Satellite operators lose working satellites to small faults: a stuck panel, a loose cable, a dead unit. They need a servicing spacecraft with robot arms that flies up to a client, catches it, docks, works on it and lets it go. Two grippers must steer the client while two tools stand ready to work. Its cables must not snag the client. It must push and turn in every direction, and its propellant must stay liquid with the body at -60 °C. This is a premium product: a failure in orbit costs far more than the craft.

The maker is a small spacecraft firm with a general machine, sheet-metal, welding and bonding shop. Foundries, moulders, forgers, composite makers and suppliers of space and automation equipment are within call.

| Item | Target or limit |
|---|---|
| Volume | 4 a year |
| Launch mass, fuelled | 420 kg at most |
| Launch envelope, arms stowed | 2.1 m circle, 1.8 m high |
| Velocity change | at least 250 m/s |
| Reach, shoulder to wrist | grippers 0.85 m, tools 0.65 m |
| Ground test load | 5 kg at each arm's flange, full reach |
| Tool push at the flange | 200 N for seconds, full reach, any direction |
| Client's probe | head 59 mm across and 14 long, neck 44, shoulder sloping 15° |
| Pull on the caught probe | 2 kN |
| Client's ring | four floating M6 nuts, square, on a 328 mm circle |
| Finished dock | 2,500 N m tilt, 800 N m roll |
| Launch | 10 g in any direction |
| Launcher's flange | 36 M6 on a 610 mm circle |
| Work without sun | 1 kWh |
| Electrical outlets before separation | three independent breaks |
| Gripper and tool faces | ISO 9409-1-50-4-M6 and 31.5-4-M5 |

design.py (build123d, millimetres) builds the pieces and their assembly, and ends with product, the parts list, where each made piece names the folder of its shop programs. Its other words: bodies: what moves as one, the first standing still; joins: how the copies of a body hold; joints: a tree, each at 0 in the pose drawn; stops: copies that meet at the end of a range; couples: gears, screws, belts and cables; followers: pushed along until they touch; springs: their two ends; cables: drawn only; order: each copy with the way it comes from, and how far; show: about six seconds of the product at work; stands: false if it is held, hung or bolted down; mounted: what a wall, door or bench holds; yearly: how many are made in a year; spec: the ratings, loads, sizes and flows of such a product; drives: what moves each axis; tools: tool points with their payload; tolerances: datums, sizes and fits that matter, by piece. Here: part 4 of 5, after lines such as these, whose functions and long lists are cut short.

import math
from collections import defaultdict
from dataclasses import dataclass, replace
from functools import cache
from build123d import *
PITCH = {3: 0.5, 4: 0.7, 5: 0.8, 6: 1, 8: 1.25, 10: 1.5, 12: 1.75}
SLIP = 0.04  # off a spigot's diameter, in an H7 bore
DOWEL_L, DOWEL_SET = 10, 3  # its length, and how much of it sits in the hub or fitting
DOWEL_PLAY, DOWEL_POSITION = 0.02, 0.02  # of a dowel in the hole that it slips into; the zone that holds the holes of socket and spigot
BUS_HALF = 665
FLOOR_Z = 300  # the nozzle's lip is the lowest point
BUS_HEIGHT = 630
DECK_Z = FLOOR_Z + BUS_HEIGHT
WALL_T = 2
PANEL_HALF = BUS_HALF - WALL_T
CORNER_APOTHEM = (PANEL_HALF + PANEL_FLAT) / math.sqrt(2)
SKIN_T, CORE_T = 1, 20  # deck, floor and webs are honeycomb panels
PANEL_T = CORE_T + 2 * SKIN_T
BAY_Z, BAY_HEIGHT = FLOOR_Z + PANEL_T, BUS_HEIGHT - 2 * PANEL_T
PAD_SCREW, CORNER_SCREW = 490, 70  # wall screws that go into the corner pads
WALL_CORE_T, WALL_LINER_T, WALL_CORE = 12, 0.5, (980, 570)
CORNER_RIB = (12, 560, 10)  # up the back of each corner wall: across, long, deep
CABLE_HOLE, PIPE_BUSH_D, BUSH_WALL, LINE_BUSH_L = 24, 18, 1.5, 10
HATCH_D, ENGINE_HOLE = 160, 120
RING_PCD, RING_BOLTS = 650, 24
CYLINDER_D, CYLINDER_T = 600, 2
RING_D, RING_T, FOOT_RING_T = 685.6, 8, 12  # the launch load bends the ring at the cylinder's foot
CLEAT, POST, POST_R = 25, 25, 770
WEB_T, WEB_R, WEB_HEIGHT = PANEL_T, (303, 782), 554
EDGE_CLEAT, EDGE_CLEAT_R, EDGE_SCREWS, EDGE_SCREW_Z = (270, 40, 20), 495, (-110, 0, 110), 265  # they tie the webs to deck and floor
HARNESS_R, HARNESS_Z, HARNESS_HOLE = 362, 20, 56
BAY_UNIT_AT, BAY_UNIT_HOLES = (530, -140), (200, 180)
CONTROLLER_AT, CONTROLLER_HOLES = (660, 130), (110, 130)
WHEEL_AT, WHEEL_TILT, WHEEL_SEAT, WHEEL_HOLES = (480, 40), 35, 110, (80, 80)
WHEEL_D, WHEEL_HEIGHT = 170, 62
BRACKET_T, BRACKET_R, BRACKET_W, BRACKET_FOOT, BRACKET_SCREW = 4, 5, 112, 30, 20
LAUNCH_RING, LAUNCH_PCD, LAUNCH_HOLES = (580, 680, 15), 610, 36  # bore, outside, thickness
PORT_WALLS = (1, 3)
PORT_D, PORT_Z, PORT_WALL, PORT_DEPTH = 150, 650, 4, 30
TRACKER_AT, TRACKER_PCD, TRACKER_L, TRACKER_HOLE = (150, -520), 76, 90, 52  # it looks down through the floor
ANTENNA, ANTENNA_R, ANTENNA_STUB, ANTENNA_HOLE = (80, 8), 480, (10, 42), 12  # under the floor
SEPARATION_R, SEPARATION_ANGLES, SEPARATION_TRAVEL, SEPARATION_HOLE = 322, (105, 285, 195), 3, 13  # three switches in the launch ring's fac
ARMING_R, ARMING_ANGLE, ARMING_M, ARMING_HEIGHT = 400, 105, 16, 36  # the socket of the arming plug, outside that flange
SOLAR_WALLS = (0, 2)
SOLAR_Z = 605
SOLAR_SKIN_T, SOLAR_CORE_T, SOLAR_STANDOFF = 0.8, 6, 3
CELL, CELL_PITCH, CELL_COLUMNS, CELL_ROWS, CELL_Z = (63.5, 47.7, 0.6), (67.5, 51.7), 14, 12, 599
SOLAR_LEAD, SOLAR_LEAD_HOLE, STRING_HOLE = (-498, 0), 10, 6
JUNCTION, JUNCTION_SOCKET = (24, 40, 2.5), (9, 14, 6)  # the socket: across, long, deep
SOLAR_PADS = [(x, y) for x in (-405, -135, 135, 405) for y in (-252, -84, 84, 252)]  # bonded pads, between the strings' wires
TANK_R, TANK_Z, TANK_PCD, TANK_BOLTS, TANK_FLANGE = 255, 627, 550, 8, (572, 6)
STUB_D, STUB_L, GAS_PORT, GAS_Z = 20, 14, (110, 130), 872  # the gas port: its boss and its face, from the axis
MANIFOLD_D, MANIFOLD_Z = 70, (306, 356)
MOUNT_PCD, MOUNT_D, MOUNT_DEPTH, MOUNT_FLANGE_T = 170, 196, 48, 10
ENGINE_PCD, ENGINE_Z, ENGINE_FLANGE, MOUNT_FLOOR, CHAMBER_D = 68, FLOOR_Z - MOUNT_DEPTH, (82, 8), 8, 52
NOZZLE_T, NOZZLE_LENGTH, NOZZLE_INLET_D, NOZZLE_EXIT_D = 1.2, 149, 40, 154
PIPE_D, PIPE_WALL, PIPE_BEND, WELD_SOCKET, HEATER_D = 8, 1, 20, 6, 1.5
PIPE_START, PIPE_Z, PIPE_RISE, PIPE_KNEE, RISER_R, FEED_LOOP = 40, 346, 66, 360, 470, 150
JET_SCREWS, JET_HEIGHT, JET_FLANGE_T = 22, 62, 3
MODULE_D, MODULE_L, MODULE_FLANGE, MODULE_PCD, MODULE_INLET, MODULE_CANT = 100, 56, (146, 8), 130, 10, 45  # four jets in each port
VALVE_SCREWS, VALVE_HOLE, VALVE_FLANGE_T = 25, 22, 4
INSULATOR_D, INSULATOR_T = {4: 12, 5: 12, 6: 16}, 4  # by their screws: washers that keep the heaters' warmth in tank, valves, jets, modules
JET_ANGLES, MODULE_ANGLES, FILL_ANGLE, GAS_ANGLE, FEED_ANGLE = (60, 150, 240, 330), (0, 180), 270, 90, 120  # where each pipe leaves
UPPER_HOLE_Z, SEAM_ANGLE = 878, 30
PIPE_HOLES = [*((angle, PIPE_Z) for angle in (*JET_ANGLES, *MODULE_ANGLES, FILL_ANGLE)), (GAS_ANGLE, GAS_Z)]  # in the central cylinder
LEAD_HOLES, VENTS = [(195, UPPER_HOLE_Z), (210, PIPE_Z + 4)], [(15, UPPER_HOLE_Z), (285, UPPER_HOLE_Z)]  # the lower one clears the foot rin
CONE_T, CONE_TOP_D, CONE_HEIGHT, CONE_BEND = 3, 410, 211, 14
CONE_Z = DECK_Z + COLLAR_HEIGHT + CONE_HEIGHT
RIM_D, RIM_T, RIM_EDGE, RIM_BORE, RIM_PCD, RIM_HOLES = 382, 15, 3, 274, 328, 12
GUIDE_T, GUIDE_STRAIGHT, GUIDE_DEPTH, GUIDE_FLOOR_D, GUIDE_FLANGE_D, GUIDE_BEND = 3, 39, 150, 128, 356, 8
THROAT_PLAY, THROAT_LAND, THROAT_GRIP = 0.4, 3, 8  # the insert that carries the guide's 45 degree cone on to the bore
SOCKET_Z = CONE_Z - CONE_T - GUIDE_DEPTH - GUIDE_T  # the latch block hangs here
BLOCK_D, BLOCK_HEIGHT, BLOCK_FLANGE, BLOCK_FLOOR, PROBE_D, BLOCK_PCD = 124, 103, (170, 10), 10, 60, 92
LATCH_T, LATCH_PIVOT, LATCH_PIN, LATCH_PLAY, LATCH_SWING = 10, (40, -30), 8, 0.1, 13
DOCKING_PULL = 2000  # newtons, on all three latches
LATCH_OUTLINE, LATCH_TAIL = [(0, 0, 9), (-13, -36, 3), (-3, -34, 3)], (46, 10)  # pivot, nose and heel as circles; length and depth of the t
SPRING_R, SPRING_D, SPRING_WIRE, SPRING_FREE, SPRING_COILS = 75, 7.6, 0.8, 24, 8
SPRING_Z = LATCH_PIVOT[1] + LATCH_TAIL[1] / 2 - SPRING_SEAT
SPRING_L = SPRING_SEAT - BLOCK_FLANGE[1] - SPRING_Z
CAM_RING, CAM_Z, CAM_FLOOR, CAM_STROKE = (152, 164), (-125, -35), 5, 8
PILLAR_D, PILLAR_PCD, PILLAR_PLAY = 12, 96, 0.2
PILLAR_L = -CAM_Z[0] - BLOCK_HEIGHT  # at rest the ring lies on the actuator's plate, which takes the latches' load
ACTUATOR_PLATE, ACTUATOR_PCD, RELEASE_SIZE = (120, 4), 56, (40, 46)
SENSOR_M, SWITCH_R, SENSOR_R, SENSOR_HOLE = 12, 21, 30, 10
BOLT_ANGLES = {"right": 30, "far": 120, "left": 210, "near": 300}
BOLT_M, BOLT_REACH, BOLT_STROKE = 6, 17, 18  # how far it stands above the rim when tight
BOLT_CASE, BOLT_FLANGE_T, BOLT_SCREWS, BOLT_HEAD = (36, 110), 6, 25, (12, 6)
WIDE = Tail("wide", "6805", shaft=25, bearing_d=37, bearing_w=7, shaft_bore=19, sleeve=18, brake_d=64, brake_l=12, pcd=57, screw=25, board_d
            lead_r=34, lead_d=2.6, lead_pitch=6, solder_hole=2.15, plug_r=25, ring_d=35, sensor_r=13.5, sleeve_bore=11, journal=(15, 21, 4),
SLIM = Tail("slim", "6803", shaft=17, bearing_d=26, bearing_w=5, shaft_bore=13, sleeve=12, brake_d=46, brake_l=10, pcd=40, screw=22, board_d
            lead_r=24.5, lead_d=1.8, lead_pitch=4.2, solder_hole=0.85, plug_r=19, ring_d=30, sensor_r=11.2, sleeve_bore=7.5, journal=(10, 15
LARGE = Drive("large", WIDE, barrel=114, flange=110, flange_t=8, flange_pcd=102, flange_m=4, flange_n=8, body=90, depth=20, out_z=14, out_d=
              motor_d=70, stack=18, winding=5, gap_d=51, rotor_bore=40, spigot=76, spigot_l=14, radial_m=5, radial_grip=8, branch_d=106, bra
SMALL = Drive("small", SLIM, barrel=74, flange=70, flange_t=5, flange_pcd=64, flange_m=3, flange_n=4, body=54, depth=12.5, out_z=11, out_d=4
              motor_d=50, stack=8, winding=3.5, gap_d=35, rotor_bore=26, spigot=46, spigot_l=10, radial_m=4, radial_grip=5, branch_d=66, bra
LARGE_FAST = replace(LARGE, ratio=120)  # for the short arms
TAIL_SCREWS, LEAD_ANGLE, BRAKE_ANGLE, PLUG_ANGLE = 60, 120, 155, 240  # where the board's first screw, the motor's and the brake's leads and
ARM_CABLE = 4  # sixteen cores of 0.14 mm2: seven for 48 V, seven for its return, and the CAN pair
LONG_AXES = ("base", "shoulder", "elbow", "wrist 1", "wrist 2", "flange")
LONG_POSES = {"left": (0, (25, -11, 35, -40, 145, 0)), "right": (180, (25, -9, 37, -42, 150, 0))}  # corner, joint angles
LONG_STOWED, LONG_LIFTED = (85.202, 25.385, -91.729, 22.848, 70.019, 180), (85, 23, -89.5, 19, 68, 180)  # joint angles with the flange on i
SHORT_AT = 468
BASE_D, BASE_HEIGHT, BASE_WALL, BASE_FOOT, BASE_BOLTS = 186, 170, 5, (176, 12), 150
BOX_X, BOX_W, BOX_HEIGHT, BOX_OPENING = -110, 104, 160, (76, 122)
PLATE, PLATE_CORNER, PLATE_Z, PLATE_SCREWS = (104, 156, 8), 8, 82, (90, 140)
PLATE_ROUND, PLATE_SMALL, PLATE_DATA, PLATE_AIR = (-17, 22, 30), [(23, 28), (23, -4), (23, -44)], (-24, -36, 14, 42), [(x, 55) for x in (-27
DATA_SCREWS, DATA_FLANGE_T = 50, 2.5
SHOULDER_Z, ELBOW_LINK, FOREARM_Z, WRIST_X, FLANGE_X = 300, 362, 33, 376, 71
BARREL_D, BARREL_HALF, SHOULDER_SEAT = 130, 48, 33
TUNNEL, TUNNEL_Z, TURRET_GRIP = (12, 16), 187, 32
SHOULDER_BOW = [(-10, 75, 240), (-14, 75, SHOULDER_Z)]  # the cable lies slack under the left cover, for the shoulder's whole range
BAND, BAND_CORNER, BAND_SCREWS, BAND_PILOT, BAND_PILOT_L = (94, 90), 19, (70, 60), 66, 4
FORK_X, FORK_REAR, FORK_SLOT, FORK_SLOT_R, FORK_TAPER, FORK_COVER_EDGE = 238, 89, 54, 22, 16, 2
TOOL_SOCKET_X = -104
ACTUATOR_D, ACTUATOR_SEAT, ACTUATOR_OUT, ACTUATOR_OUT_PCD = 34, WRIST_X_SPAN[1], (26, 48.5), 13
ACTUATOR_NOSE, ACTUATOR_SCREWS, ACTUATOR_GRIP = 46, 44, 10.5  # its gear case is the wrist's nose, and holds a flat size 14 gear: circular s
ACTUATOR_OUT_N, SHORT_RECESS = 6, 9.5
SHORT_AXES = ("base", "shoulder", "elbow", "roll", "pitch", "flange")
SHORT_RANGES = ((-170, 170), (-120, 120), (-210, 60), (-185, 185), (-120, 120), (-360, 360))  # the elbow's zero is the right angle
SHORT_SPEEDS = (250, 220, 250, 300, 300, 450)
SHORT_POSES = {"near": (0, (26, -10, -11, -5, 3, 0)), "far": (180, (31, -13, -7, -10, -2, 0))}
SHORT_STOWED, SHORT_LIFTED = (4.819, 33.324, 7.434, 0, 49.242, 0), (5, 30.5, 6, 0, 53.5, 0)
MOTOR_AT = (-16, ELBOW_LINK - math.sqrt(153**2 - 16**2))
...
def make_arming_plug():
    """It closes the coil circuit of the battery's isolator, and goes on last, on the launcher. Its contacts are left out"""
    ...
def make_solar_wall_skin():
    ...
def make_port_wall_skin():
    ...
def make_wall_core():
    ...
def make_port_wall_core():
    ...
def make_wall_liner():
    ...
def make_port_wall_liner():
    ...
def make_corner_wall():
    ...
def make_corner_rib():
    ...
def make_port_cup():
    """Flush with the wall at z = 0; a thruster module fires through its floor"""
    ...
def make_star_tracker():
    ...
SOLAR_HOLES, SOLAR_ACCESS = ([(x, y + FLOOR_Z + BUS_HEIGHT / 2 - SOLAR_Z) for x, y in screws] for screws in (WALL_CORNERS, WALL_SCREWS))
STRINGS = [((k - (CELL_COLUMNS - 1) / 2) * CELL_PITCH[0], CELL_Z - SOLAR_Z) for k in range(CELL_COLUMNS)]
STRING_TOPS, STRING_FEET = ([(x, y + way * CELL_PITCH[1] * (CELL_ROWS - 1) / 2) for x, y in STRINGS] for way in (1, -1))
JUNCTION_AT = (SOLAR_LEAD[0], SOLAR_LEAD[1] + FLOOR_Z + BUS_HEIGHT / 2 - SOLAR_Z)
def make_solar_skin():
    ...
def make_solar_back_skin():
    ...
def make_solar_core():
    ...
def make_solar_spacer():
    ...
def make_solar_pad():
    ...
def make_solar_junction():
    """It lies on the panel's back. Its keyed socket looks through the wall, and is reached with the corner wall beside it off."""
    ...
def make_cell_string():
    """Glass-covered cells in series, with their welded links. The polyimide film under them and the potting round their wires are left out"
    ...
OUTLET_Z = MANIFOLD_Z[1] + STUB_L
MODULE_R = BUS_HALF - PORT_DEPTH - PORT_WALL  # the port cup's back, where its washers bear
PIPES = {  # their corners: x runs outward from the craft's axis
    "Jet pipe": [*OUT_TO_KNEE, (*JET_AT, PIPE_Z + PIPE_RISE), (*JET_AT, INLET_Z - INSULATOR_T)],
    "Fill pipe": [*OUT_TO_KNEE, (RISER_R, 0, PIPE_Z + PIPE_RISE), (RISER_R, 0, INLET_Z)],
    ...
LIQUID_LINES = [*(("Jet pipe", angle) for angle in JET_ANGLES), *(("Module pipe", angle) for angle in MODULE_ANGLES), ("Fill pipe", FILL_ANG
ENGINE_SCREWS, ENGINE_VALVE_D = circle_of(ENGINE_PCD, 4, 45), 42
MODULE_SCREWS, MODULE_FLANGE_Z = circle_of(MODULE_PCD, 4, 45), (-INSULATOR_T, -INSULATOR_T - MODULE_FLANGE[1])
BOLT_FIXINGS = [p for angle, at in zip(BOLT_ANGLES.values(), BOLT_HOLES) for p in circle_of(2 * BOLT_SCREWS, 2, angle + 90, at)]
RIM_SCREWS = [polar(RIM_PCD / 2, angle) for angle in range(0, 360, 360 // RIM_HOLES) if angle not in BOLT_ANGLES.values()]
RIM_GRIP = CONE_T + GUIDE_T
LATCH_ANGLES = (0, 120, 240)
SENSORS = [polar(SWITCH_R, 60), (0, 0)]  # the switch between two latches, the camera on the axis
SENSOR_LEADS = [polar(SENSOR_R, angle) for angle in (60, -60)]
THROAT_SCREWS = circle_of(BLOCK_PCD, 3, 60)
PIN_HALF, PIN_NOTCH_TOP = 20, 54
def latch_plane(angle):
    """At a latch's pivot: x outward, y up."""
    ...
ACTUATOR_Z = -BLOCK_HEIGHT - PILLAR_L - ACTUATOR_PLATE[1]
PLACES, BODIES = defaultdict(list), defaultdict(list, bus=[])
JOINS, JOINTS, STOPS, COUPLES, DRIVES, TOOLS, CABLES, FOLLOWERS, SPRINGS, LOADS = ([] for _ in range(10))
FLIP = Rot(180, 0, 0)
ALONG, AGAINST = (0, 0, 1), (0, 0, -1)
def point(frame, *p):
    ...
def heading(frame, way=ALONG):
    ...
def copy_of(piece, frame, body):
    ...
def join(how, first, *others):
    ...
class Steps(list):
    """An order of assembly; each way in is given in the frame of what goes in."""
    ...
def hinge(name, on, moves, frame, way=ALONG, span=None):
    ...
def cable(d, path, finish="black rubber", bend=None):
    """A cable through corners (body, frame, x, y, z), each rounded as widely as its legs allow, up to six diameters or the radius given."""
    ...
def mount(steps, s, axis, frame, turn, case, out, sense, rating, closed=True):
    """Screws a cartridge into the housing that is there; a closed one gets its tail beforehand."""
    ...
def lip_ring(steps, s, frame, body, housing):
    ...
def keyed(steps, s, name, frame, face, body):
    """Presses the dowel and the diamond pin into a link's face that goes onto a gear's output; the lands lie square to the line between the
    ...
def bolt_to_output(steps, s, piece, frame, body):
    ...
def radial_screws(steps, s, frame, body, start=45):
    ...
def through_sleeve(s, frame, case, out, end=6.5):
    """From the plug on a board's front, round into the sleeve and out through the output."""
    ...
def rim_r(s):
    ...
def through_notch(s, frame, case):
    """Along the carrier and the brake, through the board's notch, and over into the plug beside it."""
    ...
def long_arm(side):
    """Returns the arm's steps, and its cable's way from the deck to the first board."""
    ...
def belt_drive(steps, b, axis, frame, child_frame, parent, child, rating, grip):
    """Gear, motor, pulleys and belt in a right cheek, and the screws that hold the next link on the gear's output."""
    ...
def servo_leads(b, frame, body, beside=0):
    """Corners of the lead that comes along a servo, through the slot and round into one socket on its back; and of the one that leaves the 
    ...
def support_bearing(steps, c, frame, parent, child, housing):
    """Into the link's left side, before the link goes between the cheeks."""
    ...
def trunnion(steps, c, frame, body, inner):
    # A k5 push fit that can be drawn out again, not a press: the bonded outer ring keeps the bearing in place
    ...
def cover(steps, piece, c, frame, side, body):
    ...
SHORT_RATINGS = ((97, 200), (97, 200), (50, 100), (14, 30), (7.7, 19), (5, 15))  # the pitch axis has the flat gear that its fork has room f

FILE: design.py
def short_arm(side):
    corner, q = SHORT_POSES[side]
    steps, axis = Steps(), [f"{side} {name}" for name in SHORT_AXES]
    link = ["bus", *(f"{name} link" for name in axis)]
    rating = [{"rated": rated, "peak": peak, "speed": speed} for (rated, peak), speed in zip(SHORT_RATINGS, SHORT_SPEEDS)]
    base = Rot(0, 0, corner) * Pos(SHORT_AT, -SHORT_AT, DECK_Z) * Rot(0, 0, 135)
    turret = base * Rot(0, 0, q[0])
    shoulder = turret * Pos(0, 0, SHOULDER_Z)
    arm = shoulder * Rot(0, q[1], 0)
    elbow = arm * Pos(0, 0, ELBOW_LINK) * Rot(0, q[2], 0)
    band = elbow * Plane((FORK_X - SMALL.next_z, 0, FOREARM_Z), x_dir=(0, 0, 1), z_dir=(1, 0, 0)).location
    fork = elbow * Pos(WRIST_X, 0, FOREARM_Z) * Rot(q[3], 0, 0)
    wrist = fork * Rot(0, q[4], 0)
    nose = wrist * AHEAD.location
    k1, k2 = base * K1_PLANE.location, arm * K2_PLANE.location
    for k, (frame, way) in enumerate(((k1, ALONG), (shoulder, (0, 1, 0)), (elbow, (0, 1, 0)), (band, ALONG), (fork, (0, 1, 0)), (nose * Pos(0, 0, ACTUATOR_SEAT), ALONG))):
        hinge(axis[k], link[k], link[k + 1], frame, way, [limit - q[k] for limit in SHORT_RANGES[k]])

    housing = steps.put("Base", base, "bus", travel=30)
    steps.screws(10, 30, base, BASE_FOOT[1] - STOCK, corners(BASE_BOLTS, BASE_BOLTS), "bus")
    mount(steps, LARGE_FAST, axis[0], k1, q[0], "bus", link[1], 1, rating[0])
    lip_ring(steps, LARGE, k1, "bus", housing)
    panel, face = Steps(), base * BEHIND.location * Pos(0, PLATE_Z, -BOX_X)
    panel.put("Connector plate", face, "bus")
    panel.each("Service socket", face, PLATE[2] - 3, [PLATE_ROUND[:2]], "bus")
    panel.each("Socket nut", face, -4, [PLATE_ROUND[:2]], "bus", AGAINST)
    panel.each("Data socket", face, PLATE[2], [PLATE_DATA[:2]], "bus")
    panel.screws(3, 8, face, PLATE[2] + DATA_FLANGE_T, circle_of(DATA_SCREWS, 2, 90, PLATE_DATA[:2]), "bus", "ISO7380")
    panel.each("Small socket", face, PLATE[2], PLATE_SMALL, "bus")
    steps.group(f"{side} connector plate", panel, face, travel=40)
    steps.screws(4, 10, face, 3.5, corners(*PLATE_SCREWS), "bus")
    parts = Steps()
    keyed(parts, LARGE, parts.put("Turret", turret, link[1]), turret, BASE_HEIGHT - LARGE.seal_t, link[1])
    steps.group(f"{side} turret", parts, turret, travel=40)
    steps.screws(LARGE.out_m, TURRET_GRIP + 8, turret, BASE_HEIGHT - LARGE.seal_t + TURRET_GRIP, output_screws(LARGE), link[1])

    upper = Steps()
    housing = upper.put("Upper arm", arm, link[2])
    tail = mount(upper, LARGE_FAST, axis[1], k2, q[1], link[2], link[1], 1, rating[1], closed=False)
    inner = support_bearing(upper, SHOULDER, arm, link[1], link[2], housing)
    steps.group(f"{side} upper arm", upper, turret, travel=140)
    parts, hub = Steps(), shoulder * RIGHT.location
    keyed(parts, LARGE, parts.put("Shoulder hub", hub, link[1]), hub, SHOULDER_SEAT + LARGE.out_z, link[1])
    steps.group(f"{side} shoulder hub", parts, hub, travel=40)
    steps.screws(5, 12, hub, SHOULDER.floor + TRUNNION_T, trunnion_screws(SHOULDER), link[1])
    steps.screws(LARGE.out_m, 16, hub, SHOULDER_SEAT + LARGE.out_z + output_grip(LARGE), output_screws(LARGE), link[1])
    tail(steps)  # through the left cheek, as the plugs would not pass between the cheeks
    trunnion(steps, SHOULDER, shoulder, link[1], inner)

    parts = Steps()
    inner = support_bearing(parts, ELBOW, elbow, link[2], link[3], parts.put("Elbow housing", elbow, link[3]))
    steps.group(f"{side} elbow housing", parts, arm, travel=130)
    belt_drive(steps, ELBOW_BELT, axis[2], arm * ELBOW_PLANE.location, elbow, link[2], link[3], rating[2], ELBOW_GRIP)
    trunnion(steps, ELBOW, arm * Pos(0, 0, ELBOW_LINK), link[2], inner)

    housing = steps.put("Forearm band", band, link[3], travel=30)
    steps.screws(5, 30, band, BAND_Z + BAND_GRIP, corners(*BAND_SCREWS), link[3])
    mount(steps, SMALL, axis[3], band, q[3] + 45, link[3], link[4], 1, rating[3])
    lip_ring(steps, SMALL, band, link[3], housing)
    bolt_to_output(steps, SMALL, "Hub small", band * Rot(0, 0, q[3] + 45), link[4])
    steps.put("Fork", fork, link[4], (1, 0, 0), 40)
    radial_screws(steps, SMALL, fork * FORK_SOCKET, link[4], 0)
    steps.each("Small socket", fork, TOOL_SOCKET_Z, [(TOOL_SOCKET_X, 0)], link[4])

    parts = Steps()
    inner = support_bearing(parts, WRIST, wrist, link[4], link[5], parts.put("Wrist body", wrist, link[5]))
    steps.group(f"{side} wrist body", parts, fork, (1, 0, 0), 110)
    belt_drive(steps, WRIST_BELT, axis[4], fork * WRIST_PLANE.location, wrist, link[4], link[5], rating[4], WRIST_GRIP)
    trunnion(steps, WRIST, fork, link[4], inner)
    actuator = steps.unit([("Flange actuator case", link[5]), ("Flange actuator output", link[6])], nose)
    steps.screws(3, 16, nose, ACTUATOR_SEAT + ACTUATOR_GRIP, circle_of(ACTUATOR_SCREWS, 4, 45), link[5])
    flange = steps.put("Short arm tool flange", nose, link[6], travel=20)
    steps.screws(3, 20, nose, FLANGE_X - SHORT_RECESS, circle_of(ACTUATOR_OUT_PCD, ACTUATOR_OUT_N), link[6])
    DRIVES.append({"joint": axis[5], "by": actuator, **rating[5], "brake": True})
    TOOLS.append({"on": flange, "at": point(nose, 0, 0, FLANGE_X), "payload_kg": 5})

    for plane in (RIGHT, LEFT):
        cover(steps, "Turret cover", SHOULDER, turret, plane, link[1])
        cover(steps, "Right elbow cover" if plane is RIGHT else "Left elbow cover", ELBOW, arm, plane, link[2])
        lid = fork * plane.offset(WRIST.rim).location * Rot(0, 0, 180 * (plane is LEFT))
        steps.put("Fork cover", lid, link[4], travel=30)
        steps.screws(3, 8, lid, WRIST.cover, WRIST.lugs, link[4], "ISO7380")

    plug, loop = polar(WIDE.plug_r, PLUG_ANGLE), -SHOULDER_SEAT - 42
    cable(ARM_CABLE, through_sleeve(LARGE, k1, "bus", link[1]) + [(link[1], turret, 0, 0, TUNNEL_Z), (link[1], turret, 0, 62, TUNNEL_Z), (link[1], turret, 0, 62, 214), *((link[1], turret, *at) for at in SHOULDER_BOW),
                                                                    (link[2], k2, *plug, loop - SHOULDER_SEAT), (link[2], k2, *plug, LARGE.plug_z)])
    lead_in, lead_out = servo_leads(ELBOW_BELT, arm * ELBOW_PLANE.location, link[2])
    cable(ARM_CABLE, through_notch(LARGE, k2, link[2])[::-1] + [(link[2], arm, 0, 10, rim_r(LARGE) + 4), (link[2], arm, 0, 10, 80), (link[2], arm, MOTOR_AT[0], 0, 130), *lead_in])
    cable(ARM_CABLE, [*lead_out, (link[2], arm, 0, 66, ELBOW_LINK), (link[3], elbow, 0, 0, 0),
                         (link[3], band, SLIM.plug_r, 0, -110), (link[3], band, SLIM.plug_r, 0, SMALL.plug_z)])
    (lead_in, lead_out), (tool_lead, _) = (servo_leads(WRIST_BELT, fork * WRIST_PLANE.location, link[4], beside) for beside in (0, -3.2))
    cable(ARM_CABLE, through_sleeve(SMALL, band, link[3], link[4]) + lead_in)
    cable(ARM_CABLE, [*lead_out, (link[4], fork, 0, 46, 0), (link[5], wrist, 0, ACTUATOR_D / 2 - 1, 0)])
    cable(2, [*((link[4], fork, TOOL_SOCKET_X, 0, z) for z in (TOOL_SOCKET_Z - 9, TOOL_SOCKET_Z - 18)), *tool_lead])  # it shares the incoming lead's plug
    leads = [(ARM_CABLE, [("bus", base, 0, 0, 0), ("bus", base, 0, 0, 20), ("bus", k1, WIDE.plug_r, 0, -110), ("bus", k1, WIDE.plug_r, 0, LARGE.plug_z)])]
    sockets = [(PLATE_ROUND[:2], -17), (PLATE_DATA[:2], -12), *((at, -9) for at in PLATE_SMALL)]
    for (at, back), lane in zip(sockets, circle_of(14, len(sockets), 108)):
        leads.append((3, [("bus", base, *lane, 0), ("bus", base, *lane, 22), ("bus", face, *at, -45), ("bus", face, *at, PLATE[2] + back)]))
    return steps, leads


def honeycomb_panel(name, z, inserts, outward, bushes=(), tapped=()):
    """Deck or floor, bonded aside on the skins' anodised faces; the pads' countersinks look outward, and the webs' cleats inward."""
    steps, frame = Steps(), Pos(0, 0, z + SKIN_T)
    under = steps.put(f"{name} skin", Pos(0, 0, z), "bus")
    turned_over = Location() if outward > 0 else Pos(0, 0, CORE_T) * Rot(0, 0, 90) * FLIP
    core = steps.put(f"{name} core", frame, "bus", travel=40)
    potted = steps.each("Panel insert", frame, 0, inserts, "bus")
    if tapped:
        potted = potted + steps.each("Tapped insert", frame, 0, tapped, "bus")
    pads = steps.bring([copy_of("Corner pad", frame * Rot(0, 0, 90 * k) * turned_over, "bus") for k in range(4)], frame, ALONG, 40)
    rails = steps.bring([copy_of("Edge rail", frame * Rot(0, 0, 90 * k) * Pos(0, -PANEL_HALF, 0), "bus") for k in range(4)], frame, ALONG, 40)
    join("glue", core, *potted, *pads, *rails)
    over = steps.put(f"{name} skin", frame * Pos(0, 0, CORE_T), "bus", travel=20)
    for skin in (under, over):
        join("glue", skin, core, *pads, *rails)
    for pad, at in zip(pads, bushes):
        join("glue", pad, *steps.each("Deck bush", Location(), z, [at], "bus"))
    cleat = Pos(EDGE_CLEAT_R, outward * EDGE_CLEAT_Z, -EDGE_CLEAT[2] / 2) * (Location() if outward > 0 else FLIP)
    join("glue", under if outward > 0 else over, *steps.bring([copy_of("Edge cleat", web * cleat, "bus") for web in WEBS], frame, (0, 0, -outward), 20))
    return steps


BOLT_TURNS = 360 * BOLT_STROKE // PITCH[BOLT_M]


def bolt_frame(angle):
    return Rot(0, 0, angle) * Pos(RIM_PCD / 2, 0, CONE_Z - RIM_GRIP) * Rot(0, 0, 90)

def docking_unit():
    steps, deck, top, block = Steps(), Pos(0, 0, DECK_Z), Pos(0, 0, CONE_Z), Pos(0, 0, SOCKET_Z)
    collar = steps.put("Collar", deck, "bus")
    join("weld", collar, steps.put("Tapped ring", deck, "bus", AGAINST, 20), steps.put("Docking cone", top * Pos(0, 0, -CONE_T) * FLIP, "bus", AGAINST, 20))
    steps.put("Cone rim", top, "bus", travel=20)
    parts = Steps()
    body = parts.put("Latch block", block, "bus")
    for piece, at in zip(("Seating switch", "Docking camera"), SENSORS):
        parts.each(piece, block, -BLOCK_HEIGHT, [at], "bus", travel=120)
    join("glue", body, parts.put("Probe buffer", block * Pos(0, 0, BLOCK_FLOOR - BLOCK_HEIGHT), "bus", travel=110))
    latches = []
    for k, angle in enumerate(LATCH_ANGLES):
        name, pivot, seat_frame = f"latch {k + 1}", block * latch_plane(angle).location, block * Rot(0, 0, angle) * Pos(SPRING_R, 0, SPRING_Z)
        spring = parts.put("Latch spring", seat_frame, "bus", AGAINST, 90)
        latches.append(copy_of("Latch", pivot, name))
        parts.append({"put": latches[-1:], "path": [[0, 0, -2.5], heading(pivot, (70, 0, 0))]})
        join("press", body, parts.put("Latch pin", pivot * Pos(0, 0, -PIN_HALF), "bus", travel=80))
        hinge(name, "bus", name, pivot, span=(0, LATCH_SWING))
        SPRINGS.append({"copy": spring, "from": [name, point(seat_frame, 0, 0, 0)], "to": ["bus", point(seat_frame, 0, 0, SPRING_L)]})
        LOADS.append({"on": latches[-1], "newtons": round(DOCKING_PULL / len(LATCH_ANGLES)), "way": list(ALONG), "at": point(pivot, LATCH_OUTLINE[1][0], LATCH_OUTLINE[1][1] - LATCH_OUTLINE[1][2], 0)})
    parts.each("Guide pillar", block, -BLOCK_HEIGHT - PILLAR_L, circle_of(PILLAR_PCD, 3, 60), "bus", AGAINST)
    lift, under = Steps(), block * Pos(0, 0, ACTUATOR_Z)
    plate = lift.put("Actuator plate", under, "bus")
    join("glue", plate, *lift.each("Sensor bush", under, 0, SENSOR_LEADS, "bus", travel=20))
    actuator = lift.unit([("Release actuator", "bus"), ("Release rod", "release")], under, AGAINST, 40)
    lift.screws(4, 12, under, ACTUATOR_PLATE[1], circle_of(ACTUATOR_PCD, 2), "bus", "ISO10642")
    release = lift.put("Release ring", block, "release", travel=20)
    lift.screws(5, 12, block, CAM_Z[0] + CAM_FLOOR, CENTRE, "release", "ISO7380")
    parts.group("release drive", lift, block, AGAINST, 100)
    parts.screws(5, 40, under * FLIP, 0, circle_of(PILLAR_PCD, 3, 60), "bus")
    parts.put("Guide cone", block * Pos(0, 0, GUIDE_T), "bus", travel=20)
    parts.put("Guide throat", block * Pos(0, 0, GUIDE_T), "bus", travel=170)
    parts.screws(5, 20, block, GUIDE_T + THROAT_GRIP, THROAT_SCREWS, "bus")
    steps.group("docking socket", parts, top, AGAINST, 320)
    steps.screws(6, 16, top * FLIP, RIM_GRIP, flipped(RIM_SCREWS), "bus")
    for side, angle in BOLT_ANGLES.items():
        name, frame = f"{side} bolt", bolt_frame(angle)
        pair = steps.unit([("Bolt drive", "bus"), ("Powered bolt", name)], frame, AGAINST, 40)
        JOINTS.append({"name": name, "type": "screw", "on": "bus", "moves": name, "at": point(frame, 0, 0, 0), "axis": list(ALONG), "pitch": PITCH[BOLT_M], "range": [0, BOLT_TURNS]})
        DRIVES.append({"joint": name, "by": pair, "rated": 8, "peak": 11, "speed": 180})
    steps.screws(5, 20, top * FLIP, RIM_GRIP + BOLT_FLANGE_T, flipped(BOLT_FIXINGS), "bus")
    JOINTS.append({"name": "release", "type": "slide", "on": "bus", "moves": "release", "at": point(under, 0, 0, 0), "axis": list(ALONG), "range": [0, CAM_STROKE]})
    STOPS.append({"joint": "release", "at": 0, "between": [release, plate]})
    DRIVES.append({"joint": "release", "by": actuator, "rated": 1000, "peak": 1200, "speed": 6})
    FOLLOWERS.extend({"joint": f"latch {k + 1}", "between": [latch, release], "toward": -1} for k, latch in enumerate(latches))
    return steps


MID_Z = FLOOR_Z + BUS_HEIGHT / 2
WEBS = [Rot(0, 0, 45 + 90 * k) * Pos(0, -POST / 2, MID_Z) * RIGHT.location for k in range(4)]
BAY_UNITS = [[("Battery", 0)], [("Power unit", 0)], [("Flight computer", -1), ("Radio", 1)], []]


def equipped_web(k):
    steps, web = Steps(), WEBS[k]
    first = steps.put("Shear web", web, "bus")
    core = steps.put("Web core", web * Pos(0, 0, SKIN_T), "bus", travel=20)
    second = steps.put("Shear web", web * Pos(0, 0, WEB_T - SKIN_T), "bus", travel=20)
    join("glue", core, first, second, *steps.each("Web grommet", web, 0, [(HARNESS_R, HARNESS_Z)], "bus"))
    frame = web * Pos(*CONTROLLER_AT, 0)
    steps.put("Arm controller", frame * FLIP, "bus", travel=20)
    steps.screws(5, 30, frame, WEB_T, corners(*CONTROLLER_HOLES), "bus")
    parts, bracket, name = Steps(), web * Pos(*WHEEL_AT, WEB_T), f"reaction wheel {k + 1}"
    wheel = bracket * WHEEL_PLANE.offset(BRACKET_T).location
    parts.put("Wheel bracket", bracket, "bus")
    pair = parts.unit([("Reaction wheel case", "bus"), ("Flywheel", name)], wheel, travel=20)
    parts.screws(5, 12, wheel * FLIP, BRACKET_T, corners(*WHEEL_HOLES), "bus")
    steps.group(name, parts, bracket, travel=20)
    steps.screws(5, 35, bracket * FLIP, WEB_T, flipped(BRACKET_HOLES), "bus")
    steps.each("Nut M5", bracket, BRACKET_T, BRACKET_HOLES, "bus", travel=12)
    for piece, half in BAY_UNITS[k]:
        frame = web * Pos(BAY_UNIT_AT[0] + half * HALF_UNIT_X, BAY_UNIT_AT[1], WEB_T)
        steps.put(piece, frame, "bus", travel=20)
        steps.screws(5, 30, frame * FLIP, WEB_T, corners(*(HALF_UNIT_HOLES if half else BAY_UNIT_HOLES)), "bus")
    hinge(name, "bus", name, wheel * Pos(0, 0, WHEEL_HEIGHT / 2))
    DRIVES.append({"joint": name, "by": pair, "rated": 0.1, "peak": 0.2, "speed": 36000})
    return steps


def wall_frame(angle, apothem):
    return Rot(0, 0, angle) * Pos(0, -apothem, MID_Z) * RIGHT.location


def main_wall(k):
    """Returns its steps and its skin."""
    steps, frame, kind = Steps(), wall_frame(90 * k, PANEL_HALF), "Port wall" if k in PORT_WALLS else "Wall"
    skin = steps.put("Port wall skin" if k in PORT_WALLS else "Solar wall skin", frame, "bus")
    core = steps.put(f"{kind} core", frame * Pos(0, 0, -WALL_CORE_T), "bus", AGAINST, 20)
    liner = steps.put(f"{kind} liner", frame * Pos(0, 0, -WALL_CORE_T - WALL_LINER_T), "bus", AGAINST, 20)
    join("glue", core, skin, liner)
    if k in PORT_WALLS:
        join("glue", liner, steps.put("Port cup", frame * Pos(*PORT_AT, WALL_T), "bus", AGAINST, 40))
    return steps, skin


def module_frame(k):
    return wall_frame(90 * k, MODULE_R) * Pos(*PORT_AT)


def solar_panel(frame, wall):
    """Sixteen bonded pads make it one with its wall. To open the bay both come off together: by the four corner screws, and the wall's six, which stay captive under the panel."""
    steps, face = Steps(), 2 * SOLAR_SKIN_T + SOLAR_CORE_T
    back = steps.put("Solar back skin", frame, "bus")
    core = steps.put("Solar core", frame * Pos(0, 0, SOLAR_SKIN_T), "bus", travel=20)
    front = steps.put("Solar skin", frame * Pos(0, 0, face - SOLAR_SKIN_T), "bus", travel=20)
    join("glue", core, back, front)
    join("glue", front, *steps.each("Cell string", frame, face, STRINGS, "bus", travel=20))
    spacers, pads = (steps.each(piece, frame, -SOLAR_STANDOFF, at, "bus", AGAINST, 20) for piece, at in (("Solar spacer", SOLAR_HOLES), ("Solar pad", SOLAR_PADS)))
    join("glue", back, *spacers, *pads, *steps.each("Solar junction", frame, 0, [JUNCTION_AT], "bus", AGAINST, 20))
    join("glue", wall, *pads)
    behind, edge = -SOLAR_STANDOFF / 2, JUNCTION_AT[0] + JUNCTION[0] / 2
    for first, second in zip(STRING_TOPS[::2], STRING_TOPS[1::2]):  # two strings in series
        cable(0.8, [("bus", frame, *at, z) for at, z in ((first, face), (first, behind), (second, behind), (second, face))])
    for k, (x, y) in enumerate(STRING_FEET):  # plus and minus of each pair
        lane = JUNCTION_AT[1] + 2 * k - CELL_COLUMNS + 1
        cable(0.8, [("bus", frame, *p) for p in ((x, y, face), (x, y, behind), (x, lane, behind), (edge, lane, behind))], ("red rubber", "black rubber")[k % 2])
    return steps


ORDER, WORLD = Steps(), Location()
ARM_LEADS = {}


def piped_cylinder():
    """The cylinder with its tank and pipes, welded and leak tested while both its ends are open. Returns its steps and the pipes by their angles."""
    steps, bay, centre = Steps(), Pos(0, 0, BAY_Z), Pos(0, 0, TANK_Z)
    cylinder = steps.put("Central cylinder", bay * Rot(0, 0, SEAM_ANGLE), "bus")  # TIG welded; the end rings on the side away from the panels, which lie flat on them
    welded = [steps.put("Tank ring", centre * Pos(0, 0, -INSULATOR_T - RING_T), "bus", travel=330), steps.put("Foot ring", bay, "bus", AGAINST, 20), steps.put("Top ring", bay * Pos(0, 0, BAY_HEIGHT - RING_T), "bus", travel=20)]
    join("weld", cylinder, *welded, *(steps.put("Web cleat", Rot(0, 0, 45 + 90 * k) * Pos(CLEAT_R, 0, MID_Z), "bus", (1, 0, 0), 60) for k in range(4)))
    for piece, holes in (("Pipe bush", PIPE_HOLES), ("Cylinder bush", LEAD_HOLES)):
        for angle, z in holes:
            join("glue", cylinder, *steps.each(piece, Rot(0, 0, angle) * AHEAD.location, (CYLINDER_D - CYLINDER_T - LINE_BUSH_L) / 2, [(0, z)], "bus", travel=20))
    tank, feed = Steps(), Rot(0, 0, FEED_ANGLE)
    vessel = copy_of("Propellant tank", centre, "bus")
    outlet, gas_port = (copy_of("Tank stub", frame, "bus") for frame in (Pos(0, 0, OUTLET_Z) * FLIP, LEFT.location * Pos(0, GAS_Z, GAS_PORT[1])))
    tank.bring([vessel, outlet, gas_port], WORLD, ALONG, 120)
    manifold = tank.put("Valve manifold", WORLD, "bus", AGAINST, 20)
    pipes = {FEED_ANGLE: tank.put("Feed pipe", feed, "bus", (1, 0, 0), 60)}
    fixings = circle_of(TANK_PCD, TANK_BOLTS)
    steps.each("Insulating washer", centre, -INSULATOR_T, fixings, "bus", travel=20)
    steps.group("tank", tank, WORLD, travel=660)
    steps.each("Insulating washer", centre, TANK_FLANGE[1], fixings, "bus", travel=20)
    steps.screws(6, 30, centre, TANK_FLANGE[1] + INSULATOR_T, fixings, "bus")
    for piece, angle in LIQUID_LINES[:-1]:
        pipes[angle] = steps.put(piece, Rot(0, 0, angle), "bus", (1, 0, 0), 320)
    join("weld", manifold, outlet, *pipes.values())
    pipes[GAS_ANGLE] = steps.put("Gas pipe", Rot(0, 0, GAS_ANGLE), "bus", (1, 0, 0), 220)
    join("weld", gas_port, pipes[GAS_ANGLE])
    return steps, pipes


def floor_unit(r, angle):
    return Rot(0, 0, angle) * Pos(r, 0, FLOOR_Z)


def build_craft():
    steps, floor, engine = ORDER, Pos(0, 0, FLOOR_Z), Pos(0, 0, ENGINE_Z)
    steps.group("floor", honeycomb_panel("Floor", FLOOR_Z, RING_HOLES + TRACKER_HOLES, -1, tapped=TAPPED_HOLES), WORLD)
    core, pipes = piped_cylinder()
    steps.group("central cylinder", core, WORLD, travel=100)
    steps.put("Launch ring", floor * FLIP, "bus", travel=30)
    steps.screws(6, 50, floor * FLIP, LAUNCH_RING[2], RING_HOLES, "bus", "ISO10642")
    for k, angle in enumerate(JET_ANGLES):
        jet, fixings = Rot(0, 0, 90 * k) * Pos(SHORT_AT, SHORT_AT, FLOOR_Z - INSULATOR_T) * Rot(0, 0, 135), circle_of(2 * JET_SCREWS, 2)
        steps.each("Jet washer", jet * FLIP, -INSULATOR_T, fixings, "bus", travel=20)
        join("weld", pipes[angle], steps.put("Attitude thruster", jet, "bus", AGAINST, 80))
        steps.each("Jet washer", jet * FLIP, JET_FLANGE_T, fixings, "bus", travel=20)
        steps.screws(4, 20, jet * FLIP, JET_FLANGE_T + INSULATOR_T, fixings, "bus")
    for at in SEPARATIONS:  # in from the side, then down through the floor
        steps.append({"put": [copy_of("Separation switch", floor * Pos(*at), "bus")], "path": [[0, 0, 60], heading(WORLD, (*at, 0))]})
    fixings = circle_of(2 * VALVE_SCREWS, 2)
    for piece, angle in (("Service valve", FILL_ANGLE), ("Gas valve", GAS_ANGLE)):
        frame = floor_unit(RISER_R, angle)
        steps.each("Insulating washer", frame * FLIP, 0, fixings, "bus", travel=20)
        join("weld", pipes[angle], steps.put(piece, frame, "bus", AGAINST, 80))
        steps.each("Insulating washer", frame * FLIP, INSULATOR_T + VALVE_FLANGE_T, fixings, "bus", travel=20)
        steps.screws(6, 30, frame * FLIP, 2 * INSULATOR_T + VALVE_FLANGE_T, fixings, "bus")
    frame = floor_unit(ARMING_R, ARMING_ANGLE)
    steps.put("Arming socket", frame, "bus", AGAINST, 80)
    steps.screws(6, 16, frame * FLIP, VALVE_FLANGE_T, fixings, "bus")
    thruster = steps.put("Main thruster", engine, "bus", AGAINST, 70)
    steps.each("Insulating washer", floor * FLIP, 0, MOUNT_HOLES, "bus", travel=20)
    steps.put("Thruster mount", floor * Pos(0, 0, -INSULATOR_T), "bus", AGAINST, 160)
    steps.each("Insulating washer", floor * FLIP, INSULATOR_T + MOUNT_FLANGE_T, MOUNT_HOLES, "bus", travel=20)
    steps.screws(6, 30, floor * FLIP, 2 * INSULATOR_T + MOUNT_FLANGE_T, MOUNT_HOLES, "bus")
    steps.screws(5, 16, engine * FLIP, 0, ENGINE_SCREWS, "bus")
    join("weld", thruster, pipes[FEED_ANGLE], steps.put("Nozzle", Pos(0, 0, NOZZLE_LENGTH) * FLIP, "bus", travel=20))
    steps.bring([copy_of("Corner post", Rot(0, 0, 45 + 90 * k) * Pos(POST_R, 0, MID_Z), "bus") for k in range(4)], WORLD, ALONG, 30)
    steps.screws(8, 40, floor * FLIP, -SKIN_T, quarter_turns([POST_AT]), "bus", "ISO10642")

    steps.group("deck", honeycomb_panel("Deck", DECK_Z - PANEL_T, RING_HOLES, 1, ARM_HOLES), WORLD, travel=80)
    steps.screws(8, 40, WORLD, DECK_Z - SKIN_T, quarter_turns([POST_AT]), "bus", "ISO10642")
    steps.group("docking unit", docking_unit(), WORLD, travel=60)
    for k in range(4):  # in from each side, then up through the deck
        names = steps.screws(6, 40, Rot(0, 0, 90 * k) * FLIP, PANEL_T + RING_T - DECK_Z, [RING_HOLES[n] for n in range(-RING_BOLTS // 8, RING_BOLTS // 8)], "bus")
        steps[-1] = {"put": names, "path": [[0, 0, -50], heading(Rot(0, 0, 90 * k), (450, 0, 0))]}
    for k, web in enumerate(WEBS):
        steps.group(f"web {k + 1}", equipped_web(k), web)
        steps[-1] = {"put": steps[-1]["put"], "path": [heading(web, (0, 0, 110)), heading(web, (650, 0, 0))]}  # in beside the post, then onto its cleats
        names = steps.screws(5, 35, web, WEB_T, WEB_HOLES, "bus")
        steps[-1] = {"put": names, "path": [heading(web, (0, 0, 245)), heading(web, (650, 0, 0))]}  # in past the web's units
    steps.append({"put": [copy_of("Star tracker", Pos(*TRACKER_AT, BAY_Z), "bus")], "path": [[0, 0, 30], [0, -250, 0]]})
    steps.screws(6, 30, floor * Pos(*TRACKER_AT) * FLIP, 0, circle_of(TRACKER_PCD, 4, 45), "bus")
    for k, angle in zip(PORT_WALLS, MODULE_ANGLES):  # each is propped and welded before its wall goes on
        module = steps.put("Thruster module", module_frame(k), "bus")
        join("weld", pipes[angle], module)
        join("glue", module, *steps.each("Module washer", module_frame(k), -INSULATOR_T, MODULE_SCREWS, "bus", travel=20))  # bonded, as they lie behind the port cup
    join("glue", "Floor skin-1", *steps.each("Antenna", floor, 0, [ANTENNA_AT], "bus", AGAINST, 60))

    for k, build, side in ((0, long_arm, "right"), (1, short_arm, "far"), (2, long_arm, "left"), (3, short_arm, "near")):
        parts, ARM_LEADS[k] = build(side)
        steps.extend(parts)

    for k in range(4):
        frame = wall_frame(45 + 90 * k, CORNER_APOTHEM)
        parts = Steps()
        join("glue", parts.put("Corner wall", frame, "bus"), parts.put("Corner rib", frame * Pos(0, 0, -CORNER_RIB[2]), "bus", AGAINST, 20))
        steps.group(f"corner wall {k + 1}", parts, frame, travel=30)
        steps.screws(4, 8, frame, WALL_T, corners(2 * CORNER_SCREW, 2 * WALL_EDGE), "bus", "ISO7380")
    for k in range(4):
        frame, (parts, skin) = wall_frame(90 * k, PANEL_HALF), main_wall(k)
        steps.group(f"wall {k + 1}", parts, frame, travel=150)
        if k in PORT_WALLS:
            steps.screws(4, 8, frame, WALL_T, WALL_SCREWS + WALL_CORNERS, "bus", "ISO7380")
            steps.each("Module washer", module_frame(k), PORT_WALL, MODULE_SCREWS, "bus")
            steps.screws(5, 20, module_frame(k), PORT_WALL + INSULATOR_T, MODULE_SCREWS, "bus")
        else:
            steps.screws(4, 8, frame, WALL_T, WALL_SCREWS, "bus", "ISO7380")  # short, so that they leave their threads before their heads fill the pockets
            frame = Pos(0, 0, SOLAR_Z - MID_Z) * wall_frame(90 * k, BUS_HALF + SOLAR_STANDOFF)
            steps.group(f"solar panel on wall {k + 1}", solar_panel(frame, skin), frame, travel=30)
            steps.screws(4, 20, frame, 2 * SOLAR_SKIN_T + SOLAR_CORE_T, SOLAR_HOLES, "bus", "ISO7380")
    steps.put("Arming plug", floor_unit(ARMING_R, ARMING_ANGLE), "bus", AGAINST, 20)


build_craft()

# ---------------------------------------------------------------- harness
# Supply: two solar panels (each 7 pairs of strings, 58 V, 3 A) and the battery (48 V, 60 A) feed the power unit. Each pair has its blocking diode in the junction.
# Rails from the power unit, each with its own fuse, all 48 V: 10 A to each arm controller; 5 A to each reaction wheel (3.3 A at peak torque and top speed); 3 A to the flight computer, for itself, radio and star tracker (1.4 A);
# 6 A to the computer's switches for heaters, valves, release actuator and bolts (4 A at most). All at once they draw 58.6 A. CAN and the stop loop run in the same cables.
# Arm controller: two cut-off switches in series, opened by the stop loop (ground stop plug on the service socket, or the computer's safe mode); without 48 V every brake closes.
# On the arm's side of the switches, and fed from there, its chopper holds the cable under 56 V: its resistor takes 500 J, and an arm's six rotors hold 150 J at top speed.
# Arms: one cable (48 V 10 A, CAN) runs from board to board through the hollow joints. Each driver board feeds its motor (3 phases) and brake, and reads both encoder rings.
# Phase currents at rated torque are 14 A (large), 7 A (middle) and 2.5 A (small); the controller shares 480 W among an arm's six drives.
# In the joints the cores lie loose and take the twist of the whole range; they are drawn as one round cable, without their ties and plugs
# The short arms' elbow, pitch and flange motors have driver, brake and encoder built in, and take the same cable; it ends at the tool socket on the fork.
# Flight computer: 48 V and data to the radio and the star tracker; valve drivers for the thirteen thrusters and the latch valve; release actuator, seating switch and camera in one cable.
# Each powered bolt has its own release line from the computer, with both its windings and its load cell.
# The radio's coaxial lead runs to the antenna under the floor.
# Heaters: the computer holds tank, manifold, thrusters, fill valve and every liquid pipe above 10 C (48 V, 65 W in all). Each pipe's twin-core heater is taped along it and fed from the manifold.
LANES = [(9 * i, 9 * j) for i in (-0.5, 0.5, -1.5, 1.5) for j in (-0.5, 0.5, -1.5, 1.5)]
LANES_TAKEN = defaultdict(set)
RING_STEP = 30


def round_the_cylinder(start, end):
    """Corners of the harness ring from one angle to another, in a free lane of the webs' holes."""
    angles = range(start, end + (1 if end > start else -1), RING_STEP if end > start else -RING_STEP)
    out, up = lane = next(lane for lane in LANES if not any(lane in LANES_TAKEN[angle % 360] for angle in angles))
    for angle in angles:
        LANES_TAKEN[angle % 360].add(lane)
    return [("bus", WORLD, *polar((HARNESS_R + out) / math.cos(math.radians(RING_STEP / 2)), angle), MID_Z + HARNESS_Z + up) for angle in angles]


def bay_plug(k, n):
    """From the nth plug on the inner face of a web's unit toward the ring."""
    x, y, z = BAY_UNIT_AT[0] - UNIT_SIZE[0] / 2 + 2 * (k == 2), BAY_UNIT_AT[1] + PLUGS[n][0], WEB_T + PLUGS[n][1]
    return [("bus", WEBS[k], x, y, z), ("bus", WEBS[k], x - 44 - 6 * (n // 4), y, z)]


def radially(angle, *stations):
    return [("bus", WORLD, *polar(r, angle), z) for r, z in stations]


def beside(pipe):
    """Corners of a heater that lies on a pipe's left, from the mouth of one socket to that of the other."""
    spots = [Vector(p) for p in pipe]
    legs = [(b - a).normalized() for a, b in zip(spots, spots[1:])]
    spots[0], spots[-1] = spots[0] + legs[0] * WELD_SOCKET, spots[-1] - legs[-1] * WELD_SOCKET
    lefts = []
    for leg in legs:
        lefts.append(lefts[-1] if abs(leg.Z) > 0.99 else Vector(-leg.Y, leg.X).normalized())
    return [tuple(spot + (a + b) * HEATER_AT / (1 + a.dot(b))) for spot, a, b in zip(spots, lefts[:1] + lefts, lefts + lefts[-1:])]

def lay_harness():
    (x, y), (w, h), z = CONTROLLER_AT, CONTROLLER_SIZE, -CONTROLLER_PLUG_Z
    power, computer = 120, 210  # the angles of their bays
    (upper_angle, upper), (lower_angle, lower) = LEAD_HOLES
    cable(10, bay_plug(0, 1) + round_the_cylinder(30, power) + bay_plug(1, 0)[::-1], "red rubber")
    cable(3, bay_plug(0, 2) + round_the_cylinder(30, 90) + radially(ARMING_ANGLE, *((ARMING_R, FLOOR_Z + ARMING_HEIGHT + run) for run in (70, 0))))
    for outlet, inlet in ((1, 0), (14, 15)):
        cable(6, bay_plug(1, outlet) + round_the_cylinder(power, computer) + bay_plug(2, inlet)[::-1])
    for n, k in enumerate(SOLAR_WALLS):
        lead = wall_frame(90 * k, BUS_HALF + SOLAR_STANDOFF) * Pos(*SOLAR_LEAD)
        cable(4, [("bus", lead, 0, 0, JUNCTION_SOCKET[2] - JUNCTION_SOCKET[1]), ("bus", lead, 0, 0, -40), ("bus", lead, 120, 0, -70)] + round_the_cylinder(240 - 90 * k, power) + bay_plug(1, 2 + n)[::-1], "red rubber")
    first, second = (BAY_UNIT_AT[0] + i * HALF_UNIT_X + HALF_UNIT_W / 2 for i in (-1, 1))  # the outer faces of computer and radio
    cable(4, [("bus", WEBS[2], out, BAY_UNIT_AT[1], WEB_T + up) for out, up in ((first, LINK_PLUG_Z), (second + 55, LINK_PLUG_Z), (second + 55, RADIO_PLUG_Z), (second, RADIO_PLUG_Z))])
    socket_y = FLOOR_Z + ANTENNA_STUB[1] - 6 - MID_Z
    coax = ((BAY_UNIT_AT[0] + HALF_UNIT_X, BAY_UNIT_AT[1] - UNIT_SIZE[1] / 2), (BAY_UNIT_AT[0] + HALF_UNIT_X, socket_y), (ANTENNA_R + ANTENNA_STUB[0] / 2, socket_y))
    cable(3, [("bus", WEBS[2], *at, WEB_T + RADIO_PLUG_Z) for at in coax])
    for k, web in enumerate(WEBS):
        turn = 90 * k - 360 * (k == 3)
        cable(8, bay_plug(1, 4 + k) + round_the_cylinder(power, 60 + turn) + [("bus", web, x - w, y, z), ("bus", web, x - w / 2, y, z)])
        for n, (d, way) in enumerate(ARM_LEADS[k]):
            top, (body, frame, u, v, _) = (x + ARM_PLUGS[n], y + h / 2), way[0]
            cable(d, [("bus", web, *top, z), ("bus", web, top[0], top[1] + 30, z), (body, frame, u, v, -PANEL_T - 22), *way[1:]])
        wheel = web * Pos(*WHEEL_AT, WEB_T) * WHEEL_PLANE.offset(BRACKET_T + 8).location
        cable(4, bay_plug(1, 8 + k) + round_the_cylinder(power, 30 + turn) + [("bus", wheel, -WHEEL_D / 2 - 20, 0, 0), ("bus", wheel, -WHEEL_D / 2, 0, 0)])
        jet = Rot(0, 0, 45 + 90 * k) * Pos(SHORT_AT * math.sqrt(2), 0, FLOOR_Z)
        cable(3, bay_plug(2, 8 + k) + round_the_cylinder(computer, 60 + 90 * k) + [("bus", jet, 0, 60, JET_HEIGHT - 15), ("bus", jet, 0, 10, JET_HEIGHT - 15)])
    for n, (k, angle) in enumerate(zip(PORT_WALLS, (360, 180))):
        cable(5, bay_plug(2, 12 + n) + round_the_cylinder(computer, angle) + [("bus", module_frame(k), 0, 30, -MODULE_L - run) for run in (60, 0)])
    cable(4, bay_plug(2, 1) + round_the_cylinder(computer, 270) + [("bus", WORLD, *TRACKER_AT, BAY_Z + TRACKER_L + run) for run in (60, 0)])
    for n, angle in zip((12, 13, 15), SEPARATION_ANGLES):  # the first lies in the power unit's own bay
        cable(3, bay_plug(1, n) + (round_the_cylinder(power, angle - 360 * (angle > 270)) if n > 12 else []) + radially(angle, *((SEPARATION_R, FLOOR_Z + SEPARATION_HEAD[1] + run) for run in (70, 0))))
    valve = floor_unit(RISER_R, FILL_ANGLE)
    cable(3, bay_plug(2, 16) + round_the_cylinder(computer, 240) + [("bus", valve, 0, -y, JET_HEIGHT - 15) for y in (60, VALVE_HOLE / 2 - 1)], "red rubber")
    for n, (angle, (side, up)) in enumerate(zip(BOLT_ANGLES.values(), corners(10, 10))):  # beside the release actuator's cable, up through the deck's hatch, and round inside the cone
        inward, end = Rot(0, 0, upper_angle) * Pos(0, side + up / 2, 0), CONE_Z - RIM_GRIP - BOLT_CASE[1]
        way = [("bus", Rot(0, 0, upper_angle), r, side, z) for r, z in ((345 + up, MID_Z - 40), (345 + up, upper + up), (130, upper + up))]
        way += [("bus", inward, r, 0, z) for r, z in ((HATCH_D / 2 - 12, upper + 12), (HATCH_D / 2 - 12, DECK_Z + 7), (RIM_PCD / 2 - 30, DECK_Z + 7))]
        onward = range(computer, angle, RING_STEP if angle > computer else -RING_STEP)
        way += [("bus", WORLD, *polar(RIM_PCD / 2, corner), DECK_Z + 50 + 8 * n) for corner in (*onward, angle)]
        cable(3, bay_plug(2, 4 + n) + way + radially(angle, (RIM_PCD / 2, end)))
    under, tails, case = SOCKET_Z + ACTUATOR_Z, SOCKET_Z - BLOCK_HEIGHT - 2, RELEASE_SIZE[0] / 2
    cable(5, bay_plug(2, 2) + radially(upper_angle, (345, MID_Z - 40), (345, upper), (120, upper), (60, under - 38), (case, under - 38)))
    for (u, v), (p, q) in zip(SENSORS, SENSOR_LEADS):
        cable(2, [("bus", WORLD, *at) for at in ((u, v, tails), (u, v, tails - 2), (p, q, tails - 2), (p, q, under - 30), (p * case / SENSOR_R, q * case / SENSOR_R, under - 30))])
    cable(3, bay_plug(2, 3) + radially(lower_angle, (352, lower + 70), (352, lower - 8), (48, lower - 8), (48, ENGINE_Z + 36), (ENGINE_VALVE_D / 2, ENGINE_Z + 36)))
    cable(4, bay_plug(2, 14) + radially(lower_angle, (335, lower + 70), (335, lower), (MANIFOLD_D / 2, lower)))
    cable(2, radially(lower_angle, (28, MANIFOLD_Z[1]), (28, TANK_Z - math.sqrt(TANK_R**2 - 28**2))), "red rubber")  # to the tank's heater; a third core earths the tank and its pipes
    for piece, angle in LIQUID_LINES:
        cable(HEATER_D, [("bus", Rot(0, 0, angle), *at) for at in beside(PIPES[piece])], "red rubber", PIPE_BEND)


lay_harness()


def placed(piece, shape):
    return [frame * shape for frame in PLACES[piece]]


def threads(m, z0, z1, at=CENTRE, male=False, pitch=None):
    return [{"male": male, "d": m, "pitch": pitch or PITCH[m], "from": [round(x, 3), round(y, 3), z0], "to": [round(x, 3), round(y, 3), z1]} for x, y in at]


def made(folder, material, finish):
    return {"folder": folder, "material": material, "finish": finish}


def bought(name, material, finish, grams, **more):
    return {"bought": name, "material": material, "finish": finish, "grams": grams, **more}


def bought_pulley(b, rim, grams):
    return bought(f"timing pulley GT3 3M, {b.teeth} teeth, {b.belt_w} mm belt, hubless, {rim}, D-bore {PULLEY_BORE}", "aluminium", BARE, grams)


def bought_belt(b, grams):
    return bought(f"timing belt GT3 3M, {BELT_PITCH} mm pitch, {b.belt_w} mm wide, endless, {b.belt_l:g} long", "rubber", "black rubber", grams, flexible=True)


def dowel_holes(s, frame, d):
    return [{"at": point(frame, *at, -DOWEL_SET / 2), "d": d, "size": "H7", "position": DOWEL_POSITION} for at in dowels(s)]


def socket_limits(s, *frames):
    """The dowel holes of a piece's sockets, from the face and the bore of the first."""
    return {"datums": [point(frames[0], 0, s.dowel_pcd / 2, 0), point(frames[0], 0, s.spigot / 2, -s.spigot_l / 2)],
            "features": [hole for frame in frames for hole in dowel_holes(s, frame, s.dowel + DOWEL_PLAY)]}


def spigot_limits(s, shoulder=0):
    """The dowel holes of a hub or fitting, from its shoulder and its spigot."""
    return {"datums": [[0, s.dowel_pcd / 2, shoulder], [0, (s.spigot - SLIP) / 2, shoulder + s.spigot_l / 2]], "features": dowel_holes(s, Pos(0, 0, shoulder), s.dowel)}


def pose(long, short, release, bolts, wheels):
    """From joint angles to moves, which count from the pose as drawn."""
    arms = ((LONG_POSES, LONG_AXES, long), (SHORT_POSES, SHORT_AXES, short))
    return {**{f"{side} {axis}": round(angle - drawn, 3) for poses, axes, angles in arms for side, (_, q) in poses.items() for axis, angle, drawn in zip(axes, angles, q)},
            "release": release, **{f"{side} bolt": bolts for side in BOLT_ANGLES}, **{f"reaction wheel {k + 1}": wheels for k in range(4)}}


SHOW = [(1.3, (45, 2, 6, -16, 107, 60), (53, -29, -34, 33, -35, 60), CAM_STROKE, 0, 180),  # the short arms draw back, and the latches open for the client's probe
        (1.3, (55, 20, -36, 9, 72, 180), (63, -33, -21, 83, -60, 120), CAM_STROKE, 0, 360),  # the long arms close in over the cone, and take hold
        (1.4, (49, 14, -26, 29, 87, 180), (16, -7, -23, -47, -50, -200), 0, BOLT_TURNS, 540),  # latches and bolts close, and the short arms work on the client
        (1.3, LONG_LIFTED, SHORT_LIFTED, CAM_STROKE, 0, 720),  # they let the client go, and the arms fold over the rim
        (0.5, LONG_STOWED, SHORT_STOWED, 0, 0, 790),
        (0.7, LONG_STOWED, SHORT_STOWED, 0, BOLT_TURNS, 890)]  # and are bolted down, as for launch; a bolt takes 36 s

MACHINED, SHEET, CAST, STAINLESS, TITANIUM = "aluminium 6061-T6", "aluminium 5052-H32", "aluminium A356", "stainless steel 316", "titanium grade 2"
BARE, METAL, BUS_BLUE = "aluminium", "nickel", "#7896b4 paint"
WHITE, NAVY, RED, BLUE, ROSE = "#c8ced2 paint", "#0a0a78 paint", "#a81414 paint", "#1c1cb4 paint", "#b43c50 paint"
TANK = "titanium diaphragm tank 68 l for hydrazine, 24 bar working, 48 bar burst, with stainless weld stubs, 48 V heater and thermostat, empty"
RELEASE = "linear actuator 48 V 1000 N, 6 mm/s, stroke 8, self-locking, with two windings and end switches"
BOLT = "powered bolt actuator M6, 10 kN at 8 N m, stroke 18, with self-locking gear motor 48 V 30 W, 30 rpm, two windings, feed nut and load cell"

if __name__ == "__main__":
    assembly = Compound(children=[
        *placed("Deck skin", make_deck_skin()),  # Deck skin
        *placed("Floor skin", make_floor_skin()),  # Floor skin
        *placed("Deck core", make_deck_core()),  # Deck core
        *placed("Floor core", make_floor_core()),  # Floor core
        *placed("Panel insert", make_panel_insert()),  # Panel insert
        *placed("Tapped insert", make_tapped_insert()),  # Tapped insert
        *placed("Edge rail", make_edge_rail()),  # Edge rail
        *placed("Corner pad", make_corner_pad()),  # Corner pad
        *placed("Central cylinder", make_central_cylinder()),  # Central cylinder
        *placed("Tapped ring", make_tapped_ring()),  # Tapped ring
        *placed("Foot ring", make_foot_ring()),  # Foot ring
        *placed("Top ring", make_top_ring()),  # Top ring
        *placed("Tank ring", make_tank_ring()),  # Tank ring
        *placed("Launch ring", make_launch_ring()),  # Launch ring
        *placed("Web cleat", make_web_cleat()),  # Web cleat
        *placed("Edge cleat", make_edge_cleat()),  # Edge cleat
        *placed("Corner post", make_corner_post()),  # Corner post
        *placed("Shear web", make_shear_web()),  # Shear web
        *placed("Web core", make_web_core()),  # Web core
        *placed("Wheel bracket", make_wheel_bracket()),  # Wheel bracket
        *placed("Solar wall skin", make_solar_wall_skin()),  # Solar wall skin
        *placed("Port wall skin", make_port_wall_skin()),  # Port wall skin
        *placed("Corner wall", make_corner_wall()),  # Corner wall
        *placed("Corner rib", make_corner_rib()),  # Corner rib
        *placed("Wall core", make_wall_core()),  # Wall core
        *placed("Port wall core", make_port_wall_core()),  # Port wall core
        *placed("Wall liner", make_wall_liner()),  # Wall liner
        *placed("Port wall liner", make_port_wall_liner()),  # Port wall liner
        *placed("Port cup", make_port_cup()),  # Port cup
        *placed("Solar skin", make_solar_skin()),  # Solar skin
        *placed("Solar back skin", make_solar_back_skin()),  # Solar back skin
        *placed("Solar core", make_solar_core()),  # Solar core
        *placed("Solar spacer", make_solar_spacer()),  # Solar spacer
        *placed("Solar pad", make_solar_pad()),  # Solar pad
        *placed("Solar junction", make_solar_junction()),  # Solar junction
        *placed("Cell string", make_cell_string()),  # Cell string
        *placed("Battery", make_battery()),  # Battery
        *placed("Power unit", make_power_unit()),  # Power unit
        *placed("Flight computer", make_flight_computer()),  # Flight computer
        *placed("Radio", make_radio()),  # Radio
        *placed("Antenna", make_antenna()),  # Antenna
        *placed("Deck bush", make_cable_bush(CABLE_HOLE, PANEL_T)),  # Deck bush
        *placed("Web grommet", make_cable_bush(HARNESS_HOLE, WEB_T)),  # Web grommet
        *placed("Cylinder bush", make_cable_bush(CABLE_HOLE, LINE_BUSH_L)),  # Cylinder bush
        *placed("Pipe bush", make_pipe_bush()),  # Pipe bush
        *placed("Sensor bush", make_cable_bush(SENSOR_HOLE, ACTUATOR_PLATE[1])),  # Sensor bush
        *placed("Arm controller", make_arm_controller()),  # Arm controller
        *placed("Star tracker", make_star_tracker()),  # Star tracker
        *placed("Separation switch", make_separation_switch()),  # Separation switch
        *placed("Arming socket", make_arming_socket()),  # Arming socket
        *placed("Arming plug", make_arming_plug()),  # Arming plug
        *placed("Reaction wheel case", make_wheel_case()),  # Reaction wheel case
